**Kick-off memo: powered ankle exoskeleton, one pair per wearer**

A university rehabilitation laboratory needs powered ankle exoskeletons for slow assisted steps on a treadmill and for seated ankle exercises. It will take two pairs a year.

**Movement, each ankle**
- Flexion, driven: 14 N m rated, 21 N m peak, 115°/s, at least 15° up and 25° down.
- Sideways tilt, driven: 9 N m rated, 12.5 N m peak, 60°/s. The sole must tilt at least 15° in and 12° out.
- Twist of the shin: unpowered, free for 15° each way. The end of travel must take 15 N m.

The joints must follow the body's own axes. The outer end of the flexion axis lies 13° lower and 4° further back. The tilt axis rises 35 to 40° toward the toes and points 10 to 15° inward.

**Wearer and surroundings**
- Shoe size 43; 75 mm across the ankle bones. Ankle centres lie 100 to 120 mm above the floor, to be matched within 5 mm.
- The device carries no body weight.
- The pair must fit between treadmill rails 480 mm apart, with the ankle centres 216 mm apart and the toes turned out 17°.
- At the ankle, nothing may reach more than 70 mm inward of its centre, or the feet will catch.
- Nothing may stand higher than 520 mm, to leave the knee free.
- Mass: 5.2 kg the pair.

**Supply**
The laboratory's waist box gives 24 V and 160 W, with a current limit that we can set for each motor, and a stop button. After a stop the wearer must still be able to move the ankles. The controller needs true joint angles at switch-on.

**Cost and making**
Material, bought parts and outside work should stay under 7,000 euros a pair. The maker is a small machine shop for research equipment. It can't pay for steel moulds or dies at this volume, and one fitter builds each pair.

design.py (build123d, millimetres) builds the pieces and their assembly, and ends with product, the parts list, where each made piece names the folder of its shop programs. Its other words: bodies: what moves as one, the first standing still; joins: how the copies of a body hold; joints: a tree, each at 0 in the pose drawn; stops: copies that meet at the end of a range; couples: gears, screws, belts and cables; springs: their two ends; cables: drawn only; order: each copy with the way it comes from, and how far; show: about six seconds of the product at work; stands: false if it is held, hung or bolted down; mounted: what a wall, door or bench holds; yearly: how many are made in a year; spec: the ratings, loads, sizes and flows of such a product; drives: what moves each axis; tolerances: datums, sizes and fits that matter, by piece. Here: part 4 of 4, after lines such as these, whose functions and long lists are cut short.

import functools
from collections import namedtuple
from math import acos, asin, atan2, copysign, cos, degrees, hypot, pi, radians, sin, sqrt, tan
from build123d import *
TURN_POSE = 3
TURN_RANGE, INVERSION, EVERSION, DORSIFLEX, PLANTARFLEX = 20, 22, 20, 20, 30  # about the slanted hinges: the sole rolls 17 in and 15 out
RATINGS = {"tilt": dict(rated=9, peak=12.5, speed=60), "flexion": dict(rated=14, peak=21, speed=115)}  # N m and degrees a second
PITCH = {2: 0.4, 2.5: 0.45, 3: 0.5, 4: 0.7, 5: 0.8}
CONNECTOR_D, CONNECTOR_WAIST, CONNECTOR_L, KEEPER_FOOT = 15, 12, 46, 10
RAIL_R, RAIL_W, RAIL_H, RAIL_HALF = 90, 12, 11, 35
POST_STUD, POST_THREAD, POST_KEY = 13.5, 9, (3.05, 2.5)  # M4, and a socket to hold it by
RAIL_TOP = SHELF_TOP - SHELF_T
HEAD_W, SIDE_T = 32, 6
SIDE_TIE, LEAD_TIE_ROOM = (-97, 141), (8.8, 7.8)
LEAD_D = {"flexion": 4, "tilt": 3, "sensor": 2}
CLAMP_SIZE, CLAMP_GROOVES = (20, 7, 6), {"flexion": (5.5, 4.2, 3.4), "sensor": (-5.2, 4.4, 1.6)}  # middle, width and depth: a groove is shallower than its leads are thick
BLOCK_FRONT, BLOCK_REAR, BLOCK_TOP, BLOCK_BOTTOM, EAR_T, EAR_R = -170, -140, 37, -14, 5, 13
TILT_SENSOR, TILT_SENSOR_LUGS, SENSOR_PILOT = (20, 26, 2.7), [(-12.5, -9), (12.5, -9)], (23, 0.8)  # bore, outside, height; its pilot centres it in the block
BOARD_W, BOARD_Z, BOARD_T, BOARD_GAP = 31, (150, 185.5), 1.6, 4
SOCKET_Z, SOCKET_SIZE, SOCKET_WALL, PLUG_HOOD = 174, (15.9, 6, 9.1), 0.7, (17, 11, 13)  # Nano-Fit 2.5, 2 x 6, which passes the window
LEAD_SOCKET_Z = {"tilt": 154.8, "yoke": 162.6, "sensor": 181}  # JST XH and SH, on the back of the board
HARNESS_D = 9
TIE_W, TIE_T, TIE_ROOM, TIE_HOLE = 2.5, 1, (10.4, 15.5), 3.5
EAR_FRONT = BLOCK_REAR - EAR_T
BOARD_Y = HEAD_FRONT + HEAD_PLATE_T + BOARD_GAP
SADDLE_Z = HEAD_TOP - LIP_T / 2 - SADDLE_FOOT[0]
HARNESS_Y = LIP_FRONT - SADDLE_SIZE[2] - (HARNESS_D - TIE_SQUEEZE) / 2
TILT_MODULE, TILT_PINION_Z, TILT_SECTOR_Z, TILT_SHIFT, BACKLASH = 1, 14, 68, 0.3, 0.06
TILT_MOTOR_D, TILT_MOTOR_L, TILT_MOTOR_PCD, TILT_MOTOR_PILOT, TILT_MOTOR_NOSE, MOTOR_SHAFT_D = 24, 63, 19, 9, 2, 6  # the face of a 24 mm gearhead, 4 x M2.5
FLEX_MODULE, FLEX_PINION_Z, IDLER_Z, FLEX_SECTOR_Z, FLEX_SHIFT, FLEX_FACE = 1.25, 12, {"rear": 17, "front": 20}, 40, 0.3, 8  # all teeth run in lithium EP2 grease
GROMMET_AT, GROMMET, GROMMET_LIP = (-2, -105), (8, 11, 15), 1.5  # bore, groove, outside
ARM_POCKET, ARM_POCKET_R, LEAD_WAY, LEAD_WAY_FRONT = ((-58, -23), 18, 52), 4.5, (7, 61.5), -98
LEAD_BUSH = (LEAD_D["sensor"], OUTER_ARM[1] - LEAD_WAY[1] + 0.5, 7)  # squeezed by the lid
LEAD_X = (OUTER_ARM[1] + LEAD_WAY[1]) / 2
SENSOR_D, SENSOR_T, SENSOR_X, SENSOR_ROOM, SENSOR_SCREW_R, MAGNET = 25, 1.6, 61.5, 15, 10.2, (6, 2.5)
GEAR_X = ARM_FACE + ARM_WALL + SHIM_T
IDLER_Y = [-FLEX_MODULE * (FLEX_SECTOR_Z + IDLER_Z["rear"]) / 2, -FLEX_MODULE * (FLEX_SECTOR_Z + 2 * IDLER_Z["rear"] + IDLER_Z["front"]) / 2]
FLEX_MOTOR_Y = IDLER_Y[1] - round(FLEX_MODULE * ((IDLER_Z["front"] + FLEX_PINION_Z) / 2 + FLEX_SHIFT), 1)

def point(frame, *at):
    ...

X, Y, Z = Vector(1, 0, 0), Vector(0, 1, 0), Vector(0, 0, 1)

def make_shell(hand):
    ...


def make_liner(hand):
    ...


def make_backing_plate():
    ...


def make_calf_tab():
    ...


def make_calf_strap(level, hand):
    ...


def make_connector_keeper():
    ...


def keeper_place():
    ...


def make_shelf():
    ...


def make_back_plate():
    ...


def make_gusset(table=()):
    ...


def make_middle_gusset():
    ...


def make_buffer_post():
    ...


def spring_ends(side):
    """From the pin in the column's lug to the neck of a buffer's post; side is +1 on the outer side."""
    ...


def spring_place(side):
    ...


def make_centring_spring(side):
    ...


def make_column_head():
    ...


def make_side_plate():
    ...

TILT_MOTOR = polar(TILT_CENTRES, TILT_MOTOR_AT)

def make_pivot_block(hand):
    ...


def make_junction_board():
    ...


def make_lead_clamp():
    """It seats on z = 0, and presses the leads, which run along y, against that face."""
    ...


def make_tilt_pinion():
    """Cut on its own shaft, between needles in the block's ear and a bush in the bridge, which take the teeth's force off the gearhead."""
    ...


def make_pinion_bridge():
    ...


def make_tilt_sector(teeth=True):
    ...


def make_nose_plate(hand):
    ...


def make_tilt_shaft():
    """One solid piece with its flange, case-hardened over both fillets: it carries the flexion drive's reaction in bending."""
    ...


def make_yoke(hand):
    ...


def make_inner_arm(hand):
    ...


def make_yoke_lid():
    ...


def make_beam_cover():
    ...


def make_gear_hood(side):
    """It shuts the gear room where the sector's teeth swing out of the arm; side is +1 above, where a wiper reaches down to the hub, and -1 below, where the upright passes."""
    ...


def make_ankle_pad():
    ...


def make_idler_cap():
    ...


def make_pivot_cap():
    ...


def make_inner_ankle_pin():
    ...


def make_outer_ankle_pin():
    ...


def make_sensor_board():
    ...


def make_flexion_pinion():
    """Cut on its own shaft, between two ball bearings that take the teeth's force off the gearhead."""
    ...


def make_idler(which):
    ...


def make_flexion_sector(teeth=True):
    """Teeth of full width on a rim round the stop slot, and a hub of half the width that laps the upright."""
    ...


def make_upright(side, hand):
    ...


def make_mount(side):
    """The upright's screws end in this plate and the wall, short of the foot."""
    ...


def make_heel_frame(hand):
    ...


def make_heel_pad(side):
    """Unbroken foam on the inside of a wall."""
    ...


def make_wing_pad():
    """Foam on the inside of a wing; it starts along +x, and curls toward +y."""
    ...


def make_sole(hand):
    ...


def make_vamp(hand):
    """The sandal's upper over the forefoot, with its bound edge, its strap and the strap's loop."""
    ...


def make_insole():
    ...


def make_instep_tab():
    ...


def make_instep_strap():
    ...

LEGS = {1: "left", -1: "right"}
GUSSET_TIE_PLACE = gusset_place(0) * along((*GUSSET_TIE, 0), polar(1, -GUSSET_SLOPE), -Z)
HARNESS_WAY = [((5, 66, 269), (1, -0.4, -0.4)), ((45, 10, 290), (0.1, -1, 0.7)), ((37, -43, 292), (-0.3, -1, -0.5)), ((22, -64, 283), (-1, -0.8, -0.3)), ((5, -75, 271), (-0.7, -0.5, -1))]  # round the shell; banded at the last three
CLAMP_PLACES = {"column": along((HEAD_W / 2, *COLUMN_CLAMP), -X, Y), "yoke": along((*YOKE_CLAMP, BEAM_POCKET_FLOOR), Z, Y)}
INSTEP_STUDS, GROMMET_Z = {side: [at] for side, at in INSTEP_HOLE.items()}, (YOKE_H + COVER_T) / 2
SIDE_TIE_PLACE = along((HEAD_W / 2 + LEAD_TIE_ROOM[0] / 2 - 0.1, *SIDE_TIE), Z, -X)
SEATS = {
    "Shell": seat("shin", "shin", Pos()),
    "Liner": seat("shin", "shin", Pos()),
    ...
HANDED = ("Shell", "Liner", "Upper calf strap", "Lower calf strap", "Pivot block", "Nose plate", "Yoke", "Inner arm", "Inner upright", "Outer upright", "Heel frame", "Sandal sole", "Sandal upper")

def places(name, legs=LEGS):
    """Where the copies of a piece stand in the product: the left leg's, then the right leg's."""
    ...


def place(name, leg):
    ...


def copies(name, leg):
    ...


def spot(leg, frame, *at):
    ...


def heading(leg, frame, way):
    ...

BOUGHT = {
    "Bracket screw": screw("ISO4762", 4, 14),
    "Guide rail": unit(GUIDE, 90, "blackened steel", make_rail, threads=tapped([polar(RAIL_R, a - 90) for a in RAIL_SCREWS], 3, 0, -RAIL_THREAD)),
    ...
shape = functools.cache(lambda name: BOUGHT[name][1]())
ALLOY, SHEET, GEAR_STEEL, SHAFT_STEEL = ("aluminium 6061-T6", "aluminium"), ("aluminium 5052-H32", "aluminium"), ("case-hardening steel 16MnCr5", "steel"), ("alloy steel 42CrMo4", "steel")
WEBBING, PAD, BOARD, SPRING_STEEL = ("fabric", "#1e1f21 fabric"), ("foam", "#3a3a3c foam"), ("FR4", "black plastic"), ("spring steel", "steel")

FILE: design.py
MADE = {
    "Shell": ("PP", "#a08c78 plastic"), "Liner": ("felt", "#d9d2b0 felt"), "Backing plate": ALLOY, "Shelf": ALLOY, "Back plate": ALLOY, "Gusset": ALLOY, "Middle gusset": ALLOY, "Buffer post": SHAFT_STEEL,
    "Inner centring spring": SPRING_STEEL, "Outer centring spring": SPRING_STEEL,
    "Calf tab": WEBBING, "Upper calf strap": WEBBING, "Lower calf strap": WEBBING, "Connector keeper": WEBBING,
    "Column head": ALLOY, "Side plate": ALLOY, "Pivot block": ALLOY, "Pinion bridge": ALLOY, "Junction board": BOARD, "Lead clamp": ("PA12", "#2a2a2c plastic"),
    "Tilt pinion": GEAR_STEEL, "Tilt sector": GEAR_STEEL, "Tilt shaft": GEAR_STEEL, "Nose plate": ALLOY,
    "Yoke": ALLOY, "Inner arm": ALLOY, "Yoke lid": ALLOY, "Idler cap": ALLOY, "Pivot cap": ALLOY, "Angle sensor board": BOARD,
    "Beam cover": SHEET, "Upper gear hood": ("PA12", "#8d8a84 plastic"), "Lower gear hood": ("PA12", "#2a2a2c plastic"), "Ankle pad": PAD,
    "Flexion pinion": GEAR_STEEL, "Rear idler": GEAR_STEEL, "Front idler": GEAR_STEEL, "Flexion sector": GEAR_STEEL, "Inner ankle pin": SHAFT_STEEL, "Outer ankle pin": ("stainless steel 303", "stainless steel"),
    "Inner upright": SHEET, "Outer upright": SHEET, "Heel frame": SHEET, "Inner mount": SHEET, "Outer mount": SHEET,
    "Insole": ("foam", "#dcd690 foam"), "Inner heel pad": PAD, "Outer heel pad": PAD, "Wing pad": PAD, "Instep tab": WEBBING, "Instep strap": WEBBING,
}


def piece_list():
    pieces = {name: entry for name, (entry, _) in BOUGHT.items()}
    for name, (material, finish) in MADE.items():
        for full in [f"{name} {side}" for side in LEGS.values()] if name in HANDED else [name]:
            pieces[full] = {"folder": full.lower().replace(" ", "_"), "material": material, "finish": finish}
    pieces["Buffer post"]["threads"] = [{"male": True, "d": 4, "pitch": PITCH[4], "from": [0, 0, -POST_STUD], "to": [0, 0, POST_THREAD - POST_STUD]}]
    for side in LEGS.values():
        sandal = f"sports sandal size 43, {side}"
        pieces[f"Sandal sole {side}"] = {"bought": sandal, "material": "rubber", "finish": "#3a3635 rubber", "grams": 170}
        pieces[f"Sandal upper {side}"] = {"bought": sandal, "material": "fabric", "finish": "#2c2c2e fabric", "grams": 35}
    return pieces


def body_list():
    bodies = {"shins": []}
    for leg, side in LEGS.items():
        for name, at in SEATS.items():
            for k, copy in enumerate(copies(name, leg)):
                body = at.body if isinstance(at.body, str) else at.body[k]
                bodies.setdefault("shins" if body == "shin" else f"{side} {body}", []).append(copy)
    return bodies


def one(name, leg, k=0):
    return copies(name, leg)[k]


def join_list(leg):
    to_one = lambda many, other, how, k=0: [[copy, one(other, leg, k), how] for copy in copies(many, leg)]
    return [
        *to_one("Back plate", "Shelf", "weld"), *[seam for gusset in ("Gusset", "Middle gusset") for plate in ("Shelf", "Back plate") for seam in to_one(gusset, plate, "weld")],  # TIG fillets; the shelf is faced and drilled after
        *to_one("Liner", "Backing plate", "glue"), *to_one("Connector keeper", "Upper calf strap", "sew"),
        *[[buffer, post, "press"] for buffer, post in zip(copies("Stop buffer", leg), copies("Buffer post", leg))], *to_one("Spring pin", "Column head", "press"),
        *to_one("Harness tie", "Middle gusset", "linked"), *to_one("Saddle tie", "Harness saddle", "linked"), *to_one("Lead tie", "Side plate", "tie", 1),
        *to_one("Harness socket", "Junction board", "solder"), *to_one("Harness plug", "Harness socket", "snap"),
        *to_one("Front tilt bearing", "Pivot block", "press"), *to_one("Rear tilt bearing", "Pivot block", "press"), *to_one("Tilt stop pin", "Pivot block", "press"),
        *to_one("Tilt pinion bearing", "Pivot block", "press"), *to_one("Pinion bush", "Pinion bridge", "press"), *to_one("Bridge dowel", "Pivot block", "press"),
        *to_one("Circlip", "Tilt shaft", "snap"), *to_one("Sector dowel", "Nose plate", "press"),
        *to_one("Idler pin", "Yoke", "press"), *[[one("Needle bearing", leg, k), one(f"{which.title()} idler", leg), "press"] for k, which in enumerate(IDLER_Z)],
        *to_one("Pinion bearing outer ring", "Inner arm", "press"), *to_one("Hub bearing outer ring", "Yoke", "press"), *to_one("Arm bush", "Inner arm", "press"), *to_one("Ankle bush", "Yoke", "press"),
        *to_one("Flexion stop pin", "Yoke", "press"), *to_one("Ankle pad", "Yoke", "glue"), *to_one("Grommet", "Beam cover", "snap"),
        *to_one("Lap dowel", "Inner upright", "press"), *to_one("Inner ankle pin", "Flexion sector", "press"), *to_one("Outer ankle pin", "Outer upright", "press"), *to_one("Sensor magnet", "Outer ankle pin", "glue"),
        *to_one("Inner mount", "Heel frame", "weld"), *to_one("Outer mount", "Heel frame", "weld"),  # TIG fillets; mount and wall are tapped as one after
        *to_one("Instep stud", "Heel frame", "press"), *to_one("Sole stud", "Heel frame", "press"),  # self-clinching, flush inside
        *to_one("Heel frame", "Sandal sole", "glue"), *to_one("Insole", "Sandal sole", "glue"), *to_one("Inner heel pad", "Heel frame", "glue"), *to_one("Outer heel pad", "Heel frame", "glue"), *to_one("Wing pad", "Heel frame", "glue"),
    ]


def spring_list(leg):
    for name, side in (("Inner centring spring", -1), ("Outer centring spring", 1)):
        pin, post = (spot(leg, "shin", *end) for end in spring_ends(side))
        yield {"copy": one(name, leg), "from": [f"{LEGS[leg]} column", pin], "to": ["shins", post]}


def joint_list(leg):
    side = LEGS[leg]

    def hinge(name, on, moves, frame, at, axis, **more):
        axis = [leg * v for v in heading(leg, frame, axis)]
        return {"name": f"{side} {name}", "type": "hinge", "on": on if on == "shins" else f"{side} {on}", "moves": f"{side} {moves}", "at": spot(leg, frame, *at), "axis": axis, **more}

    return [
        hinge("rotation", "shins", "column", "shin", (0, 0, RAIL_TOP - RAIL_H / 2), Z, range=[-TURN_RANGE - TURN_POSE, TURN_RANGE - TURN_POSE], holds_by="load"),  # passive: the wearer's leg turns it
        hinge("tilt", "column", "yoke", "block", (0, (BLOCK_FRONT + BLOCK_REAR) / 2, 0), Y, range=[-EVERSION, INVERSION]),
        hinge("flexion", "yoke", "foot", "yoke", (0, 0, 0), -X, range=[-PLANTARFLEX, DORSIFLEX]),
        hinge("tilt pinion", "column", "tilt pinion", "block", (TILT_MOTOR[0], EAR_FRONT, TILT_MOTOR[1]), Y),
        hinge("rear idler", "yoke", "rear idler", "yoke", (GEAR_X + FLEX_FACE / 2, IDLER_Y[0], 0), -X),
        hinge("front idler", "yoke", "front idler", "yoke", (GEAR_X + FLEX_FACE / 2, IDLER_Y[1], 0), -X),
        hinge("flexion pinion", "yoke", "flexion pinion", "yoke", (GEAR_X + FLEX_FACE / 2, FLEX_MOTOR_Y, 0), -X),
    ]


def couple_list(leg):
    mesh = lambda follows, drive, ratio, *between: {"follows": f"{LEGS[leg]} {follows}", "drive": f"{LEGS[leg]} {drive}", "ratio": -ratio, "between": list(between)}
    return [
        mesh("tilt pinion", "tilt", TILT_SECTOR_Z / TILT_PINION_Z, one("Tilt pinion", leg), one("Tilt sector", leg)),
        mesh("rear idler", "flexion", FLEX_SECTOR_Z / IDLER_Z["rear"], one("Rear idler", leg), one("Flexion sector", leg)),
        mesh("front idler", "rear idler", IDLER_Z["rear"] / IDLER_Z["front"], one("Front idler", leg), one("Rear idler", leg)),
        mesh("flexion pinion", "front idler", IDLER_Z["front"] / FLEX_PINION_Z, one("Flexion pinion", leg), one("Front idler", leg)),
    ]


def cable_list(leg):
    """The yoke's leads are clamped on both sides of the tilt joint, and lie in a slack loop between. The harness is tied fast to the column, and slides through the tie on the gusset."""
    def run(d, finish, *through):
        return {"d": d, "finish": finish, "through": [["shins" if body == "shin" else f"{LEGS[leg]} {body}", spot(leg, frame, *at), heading(leg, frame, way)] for body, frame, at, way in through]}

    def clamped(body, groove, aside=0):
        """In at one side of that body's clamp, and out at the other."""
        (middle, _, deep), way = CLAMP_GROOVES[groove], {"column": -Z, "yoke": X}[body]
        return on(body, body, *[(point(CLAMP_PLACES[body], middle + aside, 0, deep / 2) + way * end * CLAMP_SIZE[1] / 2, way) for end in (-1, 1)])

    connector, sockets = point(keeper_place(), 0, CONNECTOR_WAIST / 2, -CONNECTOR_L / 2), BOARD_Y + BOARD_T + 7  # the leads' JST plugs are not drawn
    tie, beside = point(GUSSET_TIE_PLACE, 0, TIE_ROOM[1] - HARNESS_D / 2), CLAMP_GROOVES["sensor"][1] / 4
    on = lambda body, frame, *way: [(body, frame, *step) for step in way]
    in_grommet = lambda aside: (GROMMET_AT[0], GROMMET_AT[1] + aside, GROMMET_Z)
    return [
        run(HARNESS_D, "#cfc9d6 plastic",  # the harness in its spiral wrap
            *on("shin", "shin", (connector, -Z), *HARNESS_WAY, (tie, (0, -0.7, -1))),
            *on("column", "column", ((0, HARNESS_Y, SADDLE_Z), -Z), ((0, HARNESS_Y, SOCKET_Z + 3), -Z))),
        run(LEAD_D["tilt"], "#b9aeb0 plastic",  # tilt motor and its encoder, six wires
            *on("column", "column", ((-5, sockets, LEAD_SOCKET_Z["tilt"]), (0.7, 1, 0.2)), ((27, -68, 157), (1, -0.9, -0.4)), (point(SIDE_TIE_PLACE, -SIDE_T / 2, (LEAD_TIE_ROOM[1] + TIE_T) / 2), (0, -1, -0.8))),
            *on("column", "block", ((TILT_MOTOR[0] - 7, EAR_FRONT - TILT_MOTOR_L + 12, TILT_MOTOR[1] + 9), (0.3, -1, -0.1)))),
        run(LEAD_D["sensor"], "black rubber",  # tilt angle sensor
            *on("column", "column", ((0, BOARD_Y + BOARD_T + 4, LEAD_SOCKET_Z["sensor"]), (-0.1, 1, -0.6)), ((-16, -65, 168), (-0.3, -0.1, -1)), ((-5, -70, 150), (0.9, -0.7, 0))),
            *clamped("column", "sensor", -beside), *on("column", "column", ((9, -89, 125), (-1, 0.5, -0.3))),
            *on("column", "block", ((-14, BLOCK_REAR + 2, 34), (-0.4, 0.1, -1)), ((-12, BLOCK_REAR + TILT_SENSOR[2] / 2, 5), (0.3, -0.1, -1)))),
        run(LEAD_D["flexion"], "#7a3020 rubber",  # flexion motor and its encoder
            *on("column", "column", ((-4, sockets, LEAD_SOCKET_Z["yoke"]), (1, 0.7, -0.4)), ((11, -76, 152), (0.8, -0.7, -1))), *clamped("column", "flexion"),
            *on("yoke", "yoke", ((-43, -109, 29), (0.1, 0.9, 0.2)), ((-31, -95, 34), (1, 0.3, 0.1)), (in_grommet(1.4), (0.2, -0.2, -1)), ((4, -102, 1), (0.9, 0.2, -1))), *clamped("yoke", "flexion"),
            *on("yoke", "yoke", ((46, -99, 3), (1, 0.3, 0.4)), ((59, FLEX_MOTOR_Y - 9.5, 5), (0.5, 1, 0)))),
        run(LEAD_D["sensor"], "black rubber",  # flexion angle sensor
            *on("column", "column", ((-8, sockets, LEAD_SOCKET_Z["yoke"]), (0, 0.7, -0.8)), ((0, -71, 151), (1, -0.4, -0.8)), ((13, -84, 149), (0.5, -1, -0.4))), *clamped("column", "sensor", beside), *on("column", "column", ((4, -84, 122), (-1, 0.6, -0.3))),
            *on("yoke", "yoke", ((-46, -110, 26), (0.3, 1, 0)), ((-27, -101, 27), (1, 0.1, 0)), (in_grommet(-2.2), (0.4, -0.2, -1)), ((5, -109, 0), (1, -0.4, -0.9))), *clamped("yoke", "sensor"),
            *on("yoke", "yoke", ((43, -104, 1), (1, 0.4, 0.4)), ((59, -97, 2), (1, 0.5, 0.1)), ((LEAD_X + 1, FLEX_MOTOR_Y - 8, 1), Y), ((LEAD_X + 1, FLEX_MOTOR_Y + 7, 0), Y), ((LEAD_X, ARM_POCKET[0][0] - LEAD_BUSH[2], 0), Y), ((LEAD_X, -30, 0), Y), ((SENSOR_X + SENSOR_T + 1.4, -11, 0), Y))),
    ]


def assembly_order(leg):
    side = LEGS[leg]

    def put(names, frame=None, way=None, travel=30, pick=slice(None), **more):
        names = [names] if isinstance(names, str) else names
        step = {"put": [copy for name in names for copy in ([f"@{side} {name[1:]}"] if name[0] == "@" else copies(name, leg)[pick])], **more}
        return {**step, "from": heading(leg, frame, way), "travel": travel} if frame else step

    def each(name, travel=25, sign=1, pick=slice(None)):
        """Every copy along its own z."""
        return [{"put": [copy], "from": [round(sign * v, 6) for v in Plane(at).z_dir], "travel": travel} for copy, at in list(zip(copies(name, leg), places(name, [leg])))[pick]]

    def hooked(name, side):
        """A spring comes up behind the lug, and goes sideways into its groove."""
        back = Z.cross(Plane(spring_place(side)).z_dir) * side
        return put(name, path=[[5.5 * v for v in heading(leg, "shin", back)], [30 * v for v in heading(leg, "shin", -Z)]])

    def between_plates(name, travel):
        """It comes into the column from behind, and goes over the leads onto the outer plate."""
        return put(name, pick=first, path=[[travel * v for v in heading(leg, "column", -X)], [30 * v for v in heading(leg, "column", Y)]])

    group = lambda name, *steps: {"group": f"{side} {name}", "steps": list(steps)}
    first, second = slice(0, 1), slice(1, 2)
    return [
        group("bracket", put("Shelf"), put("Back plate", "shin", Z), put("Middle gusset", "shin", Z, 60), put("Gusset", "shin", Z, 60),
              put(["Guide rail", "Guide carriage"], "shin", -Z), *each("Rail screw", 60), put("Buffer post", "shin", -Z), put("Stop buffer", "shin", -Z), *each("Buffer washer", 60), *each("Buffer nut", 60)),
        group("head", put("Column head"), put("Spring pin", "column", Z), put("Harness saddle", "column", -Y), *each("Saddle screw")),
        group("board", put("Junction board"), put("Harness socket", "column", -Y)),
        group("ankle gear", put("Inner upright"), put("Lap dowel", "yoke", X), put("Flexion sector", "yoke", X), *each("Lap screw"), put("Inner ankle pin", "yoke", X)),
        group("rear idler", put("Rear idler"), put("Needle bearing", "yoke", X, pick=first)),
        group("front idler", put("Front idler"), put("Needle bearing", "yoke", X, pick=second)),
        group("arm", put("Inner arm"), put(["Pinion bearing outer ring", "Pinion bearing inner ring"], "yoke", X), put("Arm bush", "yoke", -X), *each("Bush washer"), *each("Bush screw")),
        group("magnet pin", put("Outer ankle pin"), put("Sensor magnet", "yoke", X)),
        group("cover", put("Beam cover"), put("Grommet", "yoke", Z)),
        group("nose", put("Nose plate"), put("Sector dowel", "nose", -Y), put("Tilt shaft", "nose", -Y), *each("Flange screw with thread lock")),
        group("bridge", put("Pinion bridge"), put("Pinion bush", "block", -Y)),
        group("block", put("Pivot block"), put("Front tilt bearing", "block", -Y), put("Rear tilt bearing", "block", Y), put("Rear thrust washer", "block", Y),
              put(["Tilt angle sensor", "Tilt angle sensor rotor"], "block", Y), *each("Tilt sensor screw"), put("Tilt stop pin", "block", Y),
              put("Tilt pinion bearing", "block", Y), put("Bridge dowel", "block", Y), put("Side plate", "block", -X, pick=first), put("Side plate", "block", X, pick=second), *each("Block washer", 10), *each("Block screw"),
              put(["Tilt gearmotor", "Tilt gearmotor output"], "block", -Y, 50), *each("Tilt motor screw"), put("Tilt sector", "block", Y), put("Tilt pinion", "block", Y), put("@bridge", "block", Y), *each("Bridge screw")),
        group("yoke", put("Yoke"), put("Ankle bush", "yoke", -X, pick=first), put("Ankle bush", "yoke", X, pick=second), put("Idler pin", "yoke", -X), put("Flexion stop pin", "yoke", -X),
              put(["Flexion gearmotor", "Flexion gearmotor output"], "yoke", X, 130), *each("Flexion motor screw"), put(["Hub bearing outer ring", "Hub bearing inner ring"], "yoke", -X),
              put("Outer upright", "ankle", Y, 60), put("@magnet pin", "yoke", X), put("Pivot cap", "yoke", -X, 15), *each("Pivot cap screw", 10),
              put("Thrust washer", "yoke", -X, pick=slice(2)), put("Flexion pinion", "yoke", -X), put("@front idler", "yoke", -X), put("@rear idler", "yoke", -X), put("Thrust washer", "yoke", -X, pick=slice(2, 4)),
              put("@ankle gear", "yoke", -X), put("Ankle thrust washer", "yoke", -X), put("@arm", "yoke", -X), *each("Arm screw", 12),
              *each("Ankle end washer"), *each("Ankle end screw with thread lock"), *each("Pinion end washer"), *each("Pinion end screw with thread lock"), *each("Idler cap"), *each("Cap screw"),
              put("Upper gear hood", "yoke", Z), put("Lower gear hood", "yoke", (0, -0.03, -1), 12), *each("Hood screw", 12), put("Ankle pad", "yoke", X, 15),
              put("Angle sensor board", "yoke", X), *each("Sensor screw"), put("Lead bush", "yoke", X), put("Lead clamp", "yoke", Z, pick=second), *each("Clamp screw", 30, pick=second), put("@cover", "yoke", Z), *each("Cover screw"), put("Yoke lid", "yoke", X), *each("Lid screw"),
              put("@nose", "nose", -Y), *each("Nose screw"), *each("Nose ear screw"),
              put("@block", "block", -Y, 50), *each("Sector screw", 50), put("Front thrust washer", "block", -Y), put("Tilt end shim", "block", -Y), put("Circlip", "block", -Y), between_plates("Lead clamp", 5), between_plates("Clamp screw", 13)),
        group("loop", put("Instep loop"), put("Instep tab", in_place="threaded")),
        group("heel", put("Heel frame"), put("Inner mount", "foot", -X), put("Outer mount", "foot", X), *each("Sole stud", 20, -1), *each("Instep stud", 15, -1)),
        group("sandal", put(["Sandal sole", "Sandal upper"]), put("@heel", path=[[22 * v for v in heading(leg, "foot", Z)], [150 * v for v in heading(leg, "foot", Y)]]), *each("Sole washer", 20), *each("Sole nut", 20),
              put("Insole", path=[[1 * v for v in heading(leg, "foot", Z)], [280 * v for v in heading(leg, "foot", -Y)]]), put("Inner heel pad", "foot", X, 15), put("Outer heel pad", "foot", -X, 15),
              put("Wing pad", "foot", (1, -1, 0), 15, first), put("Wing pad", "foot", (-1, -1, 0), 15, second)),
        put("Shell", "shin", Z), put("Backing plate", "shin", Y, 70), put("@bracket", "shin", -Y), *each("Bracket screw", 20),
        *each("Strap screw", 12), put("Calf tab", in_place="threaded"), put(["Upper calf strap", "Lower calf strap"], in_place="threaded"), *each("Strap washer", 10), *each("Strap nut", 10),  # the straps are laid over their screws
        put("Liner", "shin", Y, 70),
        put("Harness connector", "shin", Y), put("Connector keeper", in_place="tied"),  # the keeper is sewn down over the connector
        put("@head", "column", -Z, 40), *each("Front carriage screw", 15), *each("Rear carriage screw"), hooked("Inner centring spring", -1), hooked("Outer centring spring", 1),
        put("Board spacer", "column", Y, 40), put("@board", "column", Y, 40), *each("Board screw"),
        put("@yoke", "column", -Z, 70), *each("Column bolt", 60), *each("Column washer", 15), *each("Column nut", 15),
        put("@sandal", "foot", -Y, 240), *each("Upright washer", 10), *each("Upright screw", 15),
        *each("Instep washer", 10, pick=slice(2)), put("@loop", "foot", -X), put("Instep strap", in_place="threaded"), *each("Instep washer", 10, pick=slice(2, 4)), *each("Instep nut", 10),
        put("Harness plug", "column", -Y), put("Saddle tie", in_place="tied"), put("Harness tie", in_place="tied"), put("Harness band", in_place="tied"), put("Lead tie", in_place="tied"),
    ]


def stride(swing, stance):
    return [
        {"move": {f"{swing} flexion": -25, f"{swing} tilt": 12, f"{swing} rotation": -12, f"{stance} flexion": 8, f"{stance} tilt": 0, f"{stance} rotation": 0}, "seconds": 1},
        {"move": {f"{swing} flexion": 16, f"{swing} tilt": -12, f"{swing} rotation": 12, f"{stance} flexion": 0}, "seconds": 1.2},
        {"move": {f"{swing} flexion": 0, f"{swing} tilt": 0, f"{swing} rotation": 0}, "seconds": 0.8},
    ]


if __name__ == "__main__":
    gusset, side_plate, calf_tab = make_gusset(), make_side_plate(), make_calf_tab()
    backing_plate, shelf, back_plate, keeper = make_backing_plate(), make_shelf(), make_back_plate(), make_connector_keeper()
    middle_gusset, buffer_post, lead_clamp, pinion_bridge = make_middle_gusset(), make_buffer_post(), make_lead_clamp(), make_pinion_bridge()
    inner_spring, outer_spring = make_centring_spring(-1), make_centring_spring(1)
    column_head, junction_board, tilt_pinion, tilt_sector, tilt_shaft = make_column_head(), make_junction_board(), make_tilt_pinion(), make_tilt_sector(), make_tilt_shaft()
    yoke_lid, beam_cover, idler_cap, pivot_cap = make_yoke_lid(), make_beam_cover(), make_idler_cap(), make_pivot_cap()
    upper_hood, lower_hood, ankle_pad = make_gear_hood(1), make_gear_hood(-1), make_ankle_pad()
    sensor_board, flexion_pinion, flexion_sector = make_sensor_board(), make_flexion_pinion(), make_flexion_sector()
    rear_idler, front_idler, inner_pin, outer_pin = make_idler("rear"), make_idler("front"), make_inner_ankle_pin(), make_outer_ankle_pin()
    inner_mount, outer_mount = make_mount("inner"), make_mount("outer")
    insole, inner_pad, outer_pad, wing_pad = make_insole(), make_heel_pad("inner"), make_heel_pad("outer"), make_wing_pad()
    instep_tab, instep_strap = make_instep_tab(), make_instep_strap()
    assembly = Compound(children=[
        place("Shell", 1) * make_shell(1),  # Shell left-1
        place("Shell", -1) * make_shell(-1),  # Shell right-1
        place("Liner", 1) * make_liner(1),  # Liner left-1
        place("Liner", -1) * make_liner(-1),  # Liner right-1
        *[at * backing_plate for at in places("Backing plate")],  # Backing plate
        *[at * shelf for at in places("Shelf")],  # Shelf
        *[at * back_plate for at in places("Back plate")],  # Back plate
        *[at * gusset for at in places("Gusset")],  # Gusset
        *[at * middle_gusset for at in places("Middle gusset")],  # Middle gusset
        *[at * shape("Bracket screw") for at in places("Bracket screw")],  # Bracket screw
        *[at * shape("Guide rail") for at in places("Guide rail")],  # Guide rail
        *[at * shape("Rail screw") for at in places("Rail screw")],  # Rail screw
        *[at * shape("Stop buffer") for at in places("Stop buffer")],  # Stop buffer
        *[at * buffer_post for at in places("Buffer post")],  # Buffer post
        *[at * shape("Buffer washer") for at in places("Buffer washer")],  # Buffer washer
        *[at * shape("Buffer nut") for at in places("Buffer nut")],  # Buffer nut
        *[at * inner_spring for at in places("Inner centring spring")],  # Inner centring spring
        *[at * outer_spring for at in places("Outer centring spring")],  # Outer centring spring
        *[at * calf_tab for at in places("Calf tab")],  # Calf tab
        place("Upper calf strap", 1) * make_calf_strap("upper", 1),  # Upper calf strap left-1
        place("Upper calf strap", -1) * make_calf_strap("upper", -1),  # Upper calf strap right-1
        place("Lower calf strap", 1) * make_calf_strap("lower", 1),  # Lower calf strap left-1
        place("Lower calf strap", -1) * make_calf_strap("lower", -1),  # Lower calf strap right-1
        *[at * shape("Strap screw") for at in places("Strap screw")],  # Strap screw
        *[at * shape("Strap washer") for at in places("Strap washer")],  # Strap washer
        *[at * shape("Strap nut") for at in places("Strap nut")],  # Strap nut
        *[at * keeper for at in places("Connector keeper")],  # Connector keeper
        *[at * shape("Harness connector") for at in places("Harness connector")],  # Harness connector
        *[at * shape("Harness tie") for at in places("Harness tie")],  # Harness tie
        *[at * shape("Guide carriage") for at in places("Guide carriage")],  # Guide carriage
        *[at * column_head for at in places("Column head")],  # Column head
        *[at * shape("Spring pin") for at in places("Spring pin")],  # Spring pin
        *[at * shape("Front carriage screw") for at in places("Front carriage screw")],  # Front carriage screw
        *[at * shape("Rear carriage screw") for at in places("Rear carriage screw")],  # Rear carriage screw
        *[at * junction_board for at in places("Junction board")],  # Junction board
        *[at * shape("Board spacer") for at in places("Board spacer")],  # Board spacer
        *[at * shape("Board screw") for at in places("Board screw")],  # Board screw
        *[at * shape("Harness socket") for at in places("Harness socket")],  # Harness socket
        *[at * shape("Harness plug") for at in places("Harness plug")],  # Harness plug
        *[at * side_plate for at in places("Side plate")],  # Side plate
        *[at * shape("Column bolt") for at in places("Column bolt")],  # Column bolt
        *[at * shape("Column washer") for at in places("Column washer")],  # Column washer
        *[at * shape("Column nut") for at in places("Column nut")],  # Column nut
        *[at * shape("Lead tie") for at in places("Lead tie")],  # Lead tie
        *[at * shape("Harness saddle") for at in places("Harness saddle")],  # Harness saddle
        *[at * shape("Saddle screw") for at in places("Saddle screw")],  # Saddle screw
        *[at * shape("Saddle tie") for at in places("Saddle tie")],  # Saddle tie
        *[at * lead_clamp for at in places("Lead clamp")],  # Lead clamp
        *[at * shape("Clamp screw") for at in places("Clamp screw")],  # Clamp screw
        place("Pivot block", 1) * make_pivot_block(1),  # Pivot block left-1
        place("Pivot block", -1) * make_pivot_block(-1),  # Pivot block right-1
        *[at * shape("Block washer") for at in places("Block washer")],  # Block washer
        *[at * shape("Block screw") for at in places("Block screw")],  # Block screw
        *[at * shape("Front tilt bearing") for at in places("Front tilt bearing")],  # Front tilt bearing
        *[at * shape("Rear tilt bearing") for at in places("Rear tilt bearing")],  # Rear tilt bearing
        *[at * shape("Front thrust washer") for at in places("Front thrust washer")],  # Front thrust washer
        *[at * shape("Rear thrust washer") for at in places("Rear thrust washer")],  # Rear thrust washer
        *[at * shape("Tilt angle sensor") for at in places("Tilt angle sensor")],  # Tilt angle sensor
        *[at * shape("Tilt angle sensor rotor") for at in places("Tilt angle sensor rotor")],  # Tilt angle sensor rotor
        *[at * shape("Lead bush") for at in places("Lead bush")],  # Lead bush
        *[at * shape("Harness band") for at in places("Harness band")],  # Harness band
        *[at * shape("Tilt sensor screw") for at in places("Tilt sensor screw")],  # Tilt sensor screw
        *[at * shape("Tilt stop pin") for at in places("Tilt stop pin")],  # Tilt stop pin
        *[at * shape("Tilt gearmotor") for at in places("Tilt gearmotor")],  # Tilt gearmotor
        *[at * shape("Tilt motor screw") for at in places("Tilt motor screw")],  # Tilt motor screw
        *[at * shape("Tilt gearmotor output") for at in places("Tilt gearmotor output")],  # Tilt gearmotor output
        *[at * tilt_pinion for at in places("Tilt pinion")],  # Tilt pinion
        *[at * shape("Tilt pinion bearing") for at in places("Tilt pinion bearing")],  # Tilt pinion bearing
        *[at * pinion_bridge for at in places("Pinion bridge")],  # Pinion bridge
        *[at * shape("Pinion bush") for at in places("Pinion bush")],  # Pinion bush
        *[at * shape("Bridge dowel") for at in places("Bridge dowel")],  # Bridge dowel
        *[at * shape("Bridge screw") for at in places("Bridge screw")],  # Bridge screw
        place("Nose plate", 1) * make_nose_plate(1),  # Nose plate left-1
        place("Nose plate", -1) * make_nose_plate(-1),  # Nose plate right-1
        *[at * shape("Nose screw") for at in places("Nose screw")],  # Nose screw
        *[at * shape("Nose ear screw") for at in places("Nose ear screw")],  # Nose ear screw
        *[at * tilt_sector for at in places("Tilt sector")],  # Tilt sector
        *[at * shape("Sector screw") for at in places("Sector screw")],  # Sector screw
        *[at * shape("Sector dowel") for at in places("Sector dowel")],  # Sector dowel
        *[at * tilt_shaft for at in places("Tilt shaft")],  # Tilt shaft
        *[at * shape("Flange screw with thread lock") for at in places("Flange screw with thread lock")],  # Flange screw with thread lock
        *[at * shape("Tilt end shim") for at in places("Tilt end shim")],  # Tilt end shim
        *[at * shape("Circlip") for at in places("Circlip")],  # Circlip
        place("Yoke", 1) * make_yoke(1),  # Yoke left-1
        place("Yoke", -1) * make_yoke(-1),  # Yoke right-1
        place("Inner arm", 1) * make_inner_arm(1),  # Inner arm left-1
        place("Inner arm", -1) * make_inner_arm(-1),  # Inner arm right-1
        *[at * shape("Arm screw") for at in places("Arm screw")],  # Arm screw
        *[at * shape("Flexion gearmotor") for at in places("Flexion gearmotor")],  # Flexion gearmotor
        *[at * shape("Flexion motor screw") for at in places("Flexion motor screw")],  # Flexion motor screw
        *[at * shape("Idler pin") for at in places("Idler pin")],  # Idler pin
        *[at * shape("Thrust washer") for at in places("Thrust washer")],  # Thrust washer
        *[at * idler_cap for at in places("Idler cap")],  # Idler cap
        *[at * shape("Cap screw") for at in places("Cap screw")],  # Cap screw
        *[at * shape("Pinion bearing outer ring") for at in places("Pinion bearing outer ring")],  # Pinion bearing outer ring
        *[at * shape("Hub bearing outer ring") for at in places("Hub bearing outer ring")],  # Hub bearing outer ring
        *[at * shape("Ankle bush") for at in places("Ankle bush")],  # Ankle bush
        *[at * shape("Arm bush") for at in places("Arm bush")],  # Arm bush
        *[at * shape("Bush washer") for at in places("Bush washer")],  # Bush washer
        *[at * shape("Bush screw") for at in places("Bush screw")],  # Bush screw
        *[at * shape("Flexion stop pin") for at in places("Flexion stop pin")],  # Flexion stop pin
        *[at * upper_hood for at in places("Upper gear hood")],  # Upper gear hood
        *[at * lower_hood for at in places("Lower gear hood")],  # Lower gear hood
        *[at * shape("Hood screw") for at in places("Hood screw")],  # Hood screw
        *[at * ankle_pad for at in places("Ankle pad")],  # Ankle pad
        *[at * pivot_cap for at in places("Pivot cap")],  # Pivot cap
        *[at * shape("Pivot cap screw") for at in places("Pivot cap screw")],  # Pivot cap screw
        *[at * sensor_board for at in places("Angle sensor board")],  # Angle sensor board
        *[at * shape("Sensor screw") for at in places("Sensor screw")],  # Sensor screw
        *[at * beam_cover for at in places("Beam cover")],  # Beam cover
        *[at * shape("Grommet") for at in places("Grommet")],  # Grommet
        *[at * shape("Cover screw") for at in places("Cover screw")],  # Cover screw
        *[at * yoke_lid for at in places("Yoke lid")],  # Yoke lid
        *[at * shape("Lid screw") for at in places("Lid screw")],  # Lid screw
        *[at * shape("Flexion gearmotor output") for at in places("Flexion gearmotor output")],  # Flexion gearmotor output
        *[at * flexion_pinion for at in places("Flexion pinion")],  # Flexion pinion
        *[at * shape("Pinion bearing inner ring") for at in places("Pinion bearing inner ring")],  # Pinion bearing inner ring
        *[at * shape("Hub bearing inner ring") for at in places("Hub bearing inner ring")],  # Hub bearing inner ring
        *[at * shape("Pinion end washer") for at in places("Pinion end washer")],  # Pinion end washer
        *[at * shape("Pinion end screw with thread lock") for at in places("Pinion end screw with thread lock")],  # Pinion end screw with thread lock
        *[at * rear_idler for at in places("Rear idler")],  # Rear idler
        *[at * front_idler for at in places("Front idler")],  # Front idler
        *[at * shape("Needle bearing") for at in places("Needle bearing")],  # Needle bearing
        *[at * flexion_sector for at in places("Flexion sector")],  # Flexion sector
        *[at * shape("Lap dowel") for at in places("Lap dowel")],  # Lap dowel
        *[at * shape("Lap screw") for at in places("Lap screw")],  # Lap screw
        place("Inner upright", 1) * make_upright("inner", 1),  # Inner upright left-1
        place("Inner upright", -1) * make_upright("inner", -1),  # Inner upright right-1
        place("Outer upright", 1) * make_upright("outer", 1),  # Outer upright left-1
        place("Outer upright", -1) * make_upright("outer", -1),  # Outer upright right-1
        *[at * shape("Ankle thrust washer") for at in places("Ankle thrust washer")],  # Ankle thrust washer
        *[at * inner_pin for at in places("Inner ankle pin")],  # Inner ankle pin
        *[at * shape("Ankle end washer") for at in places("Ankle end washer")],  # Ankle end washer
        *[at * shape("Ankle end screw with thread lock") for at in places("Ankle end screw with thread lock")],  # Ankle end screw with thread lock
        *[at * outer_pin for at in places("Outer ankle pin")],  # Outer ankle pin
        *[at * shape("Sensor magnet") for at in places("Sensor magnet")],  # Sensor magnet
        place("Heel frame", 1) * make_heel_frame(1),  # Heel frame left-1
        place("Heel frame", -1) * make_heel_frame(-1),  # Heel frame right-1
        *[at * inner_mount for at in places("Inner mount")],  # Inner mount
        *[at * outer_mount for at in places("Outer mount")],  # Outer mount
        *[at * shape("Upright washer") for at in places("Upright washer")],  # Upright washer
        *[at * shape("Upright screw") for at in places("Upright screw")],  # Upright screw
        *[at * shape("Sole stud") for at in places("Sole stud")],  # Sole stud
        *[at * shape("Sole washer") for at in places("Sole washer")],  # Sole washer
        *[at * shape("Sole nut") for at in places("Sole nut")],  # Sole nut
        place("Sandal sole", 1) * make_sole(1),  # Sandal sole left-1
        place("Sandal sole", -1) * make_sole(-1),  # Sandal sole right-1
        place("Sandal upper", 1) * make_vamp(1),  # Sandal upper left-1
        place("Sandal upper", -1) * make_vamp(-1),  # Sandal upper right-1
        *[at * insole for at in places("Insole")],  # Insole
        *[at * inner_pad for at in places("Inner heel pad")],  # Inner heel pad
        *[at * outer_pad for at in places("Outer heel pad")],  # Outer heel pad
        *[at * wing_pad for at in places("Wing pad")],  # Wing pad
        *[at * instep_tab for at in places("Instep tab")],  # Instep tab
        *[at * instep_strap for at in places("Instep strap")],  # Instep strap
        *[at * shape("Instep loop") for at in places("Instep loop")],  # Instep loop
        *[at * shape("Instep stud") for at in places("Instep stud")],  # Instep stud
        *[at * shape("Instep washer") for at in places("Instep washer")],  # Instep washer
        *[at * shape("Instep nut") for at in places("Instep nut")],  # Instep nut
    ])

# Electrics. The controller, its four current-limited motor bridges, the fused supply and the latching stop button are in a
# waist box of their own. The stop button drops the 24 V and a relay in each motor's line, so that the ankles run free.
# What the wearer feeds back while the bridges run goes into the box's brake chopper: 28 V, 3.3 ohm, 100 W. Each leg ends at its harness connector.
#   24 V from the box's flexion bridge, held to 3 A driving and 1.5 A braking (7.2 N m at the gearhead): harness, junction board J1 to J3, flexion lead, flexion motor
#   24 V from the box's tilt bridge, held to 1 A driving and 0.4 A braking (2.7 N m at the gearhead): harness, junction board J1 to J2, tilt lead, tilt motor
#   an open motor, back-driven at 250 degrees a second, gives 52 V (flexion) or 99 V (tilt); the board's 130 V clamps take only the spike of a line that opens
#   5 V from the box's regulator, 0.1 A: harness, junction board, both motor encoders and both angle sensors
#   encoder channels A and B of each motor: its lead, pull-ups on the junction board, harness, the controller's counters
#   flexion angle, 0.5 to 4.5 V from stop to stop: angle sensor board, its lead, junction board J3 to J1, harness, the controller's converter;
#     zero and span are written once through the board's pads TP1 to TP3, with the foot on its stops and the lid off
#   tilt angle, 2.15 to 2.85 V, in the middle of the track: tilt angle sensor, its lead, junction board J4 to J1, harness, the controller's converter
product = {
    "name": "Powered ankle exoskeleton pair",
    "yearly": 2,
    "pieces": piece_list(),
    "bodies": body_list(),
    "joins": [join for leg in LEGS for join in join_list(leg)],
    "joints": [joint for leg in LEGS for joint in joint_list(leg)],
    # The driven joints' steel stops lie beyond their ranges: a hardened pin in a slot of each sector.
    "stops": [{"joint": f"{side} rotation", "at": s * TURN_RANGE - TURN_POSE, "between": [one("Column head", leg), one("Stop buffer", leg, s > 0)]} for leg, side in LEGS.items() for s in (-1, 1)],
    "springs": [spring for leg in LEGS for spring in spring_list(leg)],
    "couples": [couple for leg in LEGS for couple in couple_list(leg)],
    "drives": [
        {"joint": f"{side} {axis}", "by": [one(f"{axis.title()} gearmotor", leg), one(f"{axis.title()} gearmotor output", leg)], **rating} for leg, side in LEGS.items() for axis, rating in RATINGS.items()
    ],
    "cables": [cable for leg in LEGS for cable in cable_list(leg)],
    "order": [step for leg in LEGS for step in assembly_order(leg)],
    "show": stride("left", "right") + stride("right", "left"),
    "tolerances": {"together": [[piece, f"{plate} {side}"] for piece, plate in (("Pinion bridge", "Pivot block"), ("Tilt sector", "Nose plate"), ("Flexion sector", "Inner upright")) for side in LEGS.values()]},  # the dowel holes lie in the sectors' soft hubs
    "stands": False,
    "mounted": [one("Shell", leg) for leg in LEGS],
    "spec": {"grams": 5200, "volts": 24, "watts": 160, "loads": [{"joint": f"{side} {axis}", "newton_metres": rating["peak"]} for side in LEGS.values() for axis, rating in RATINGS.items()]},
}
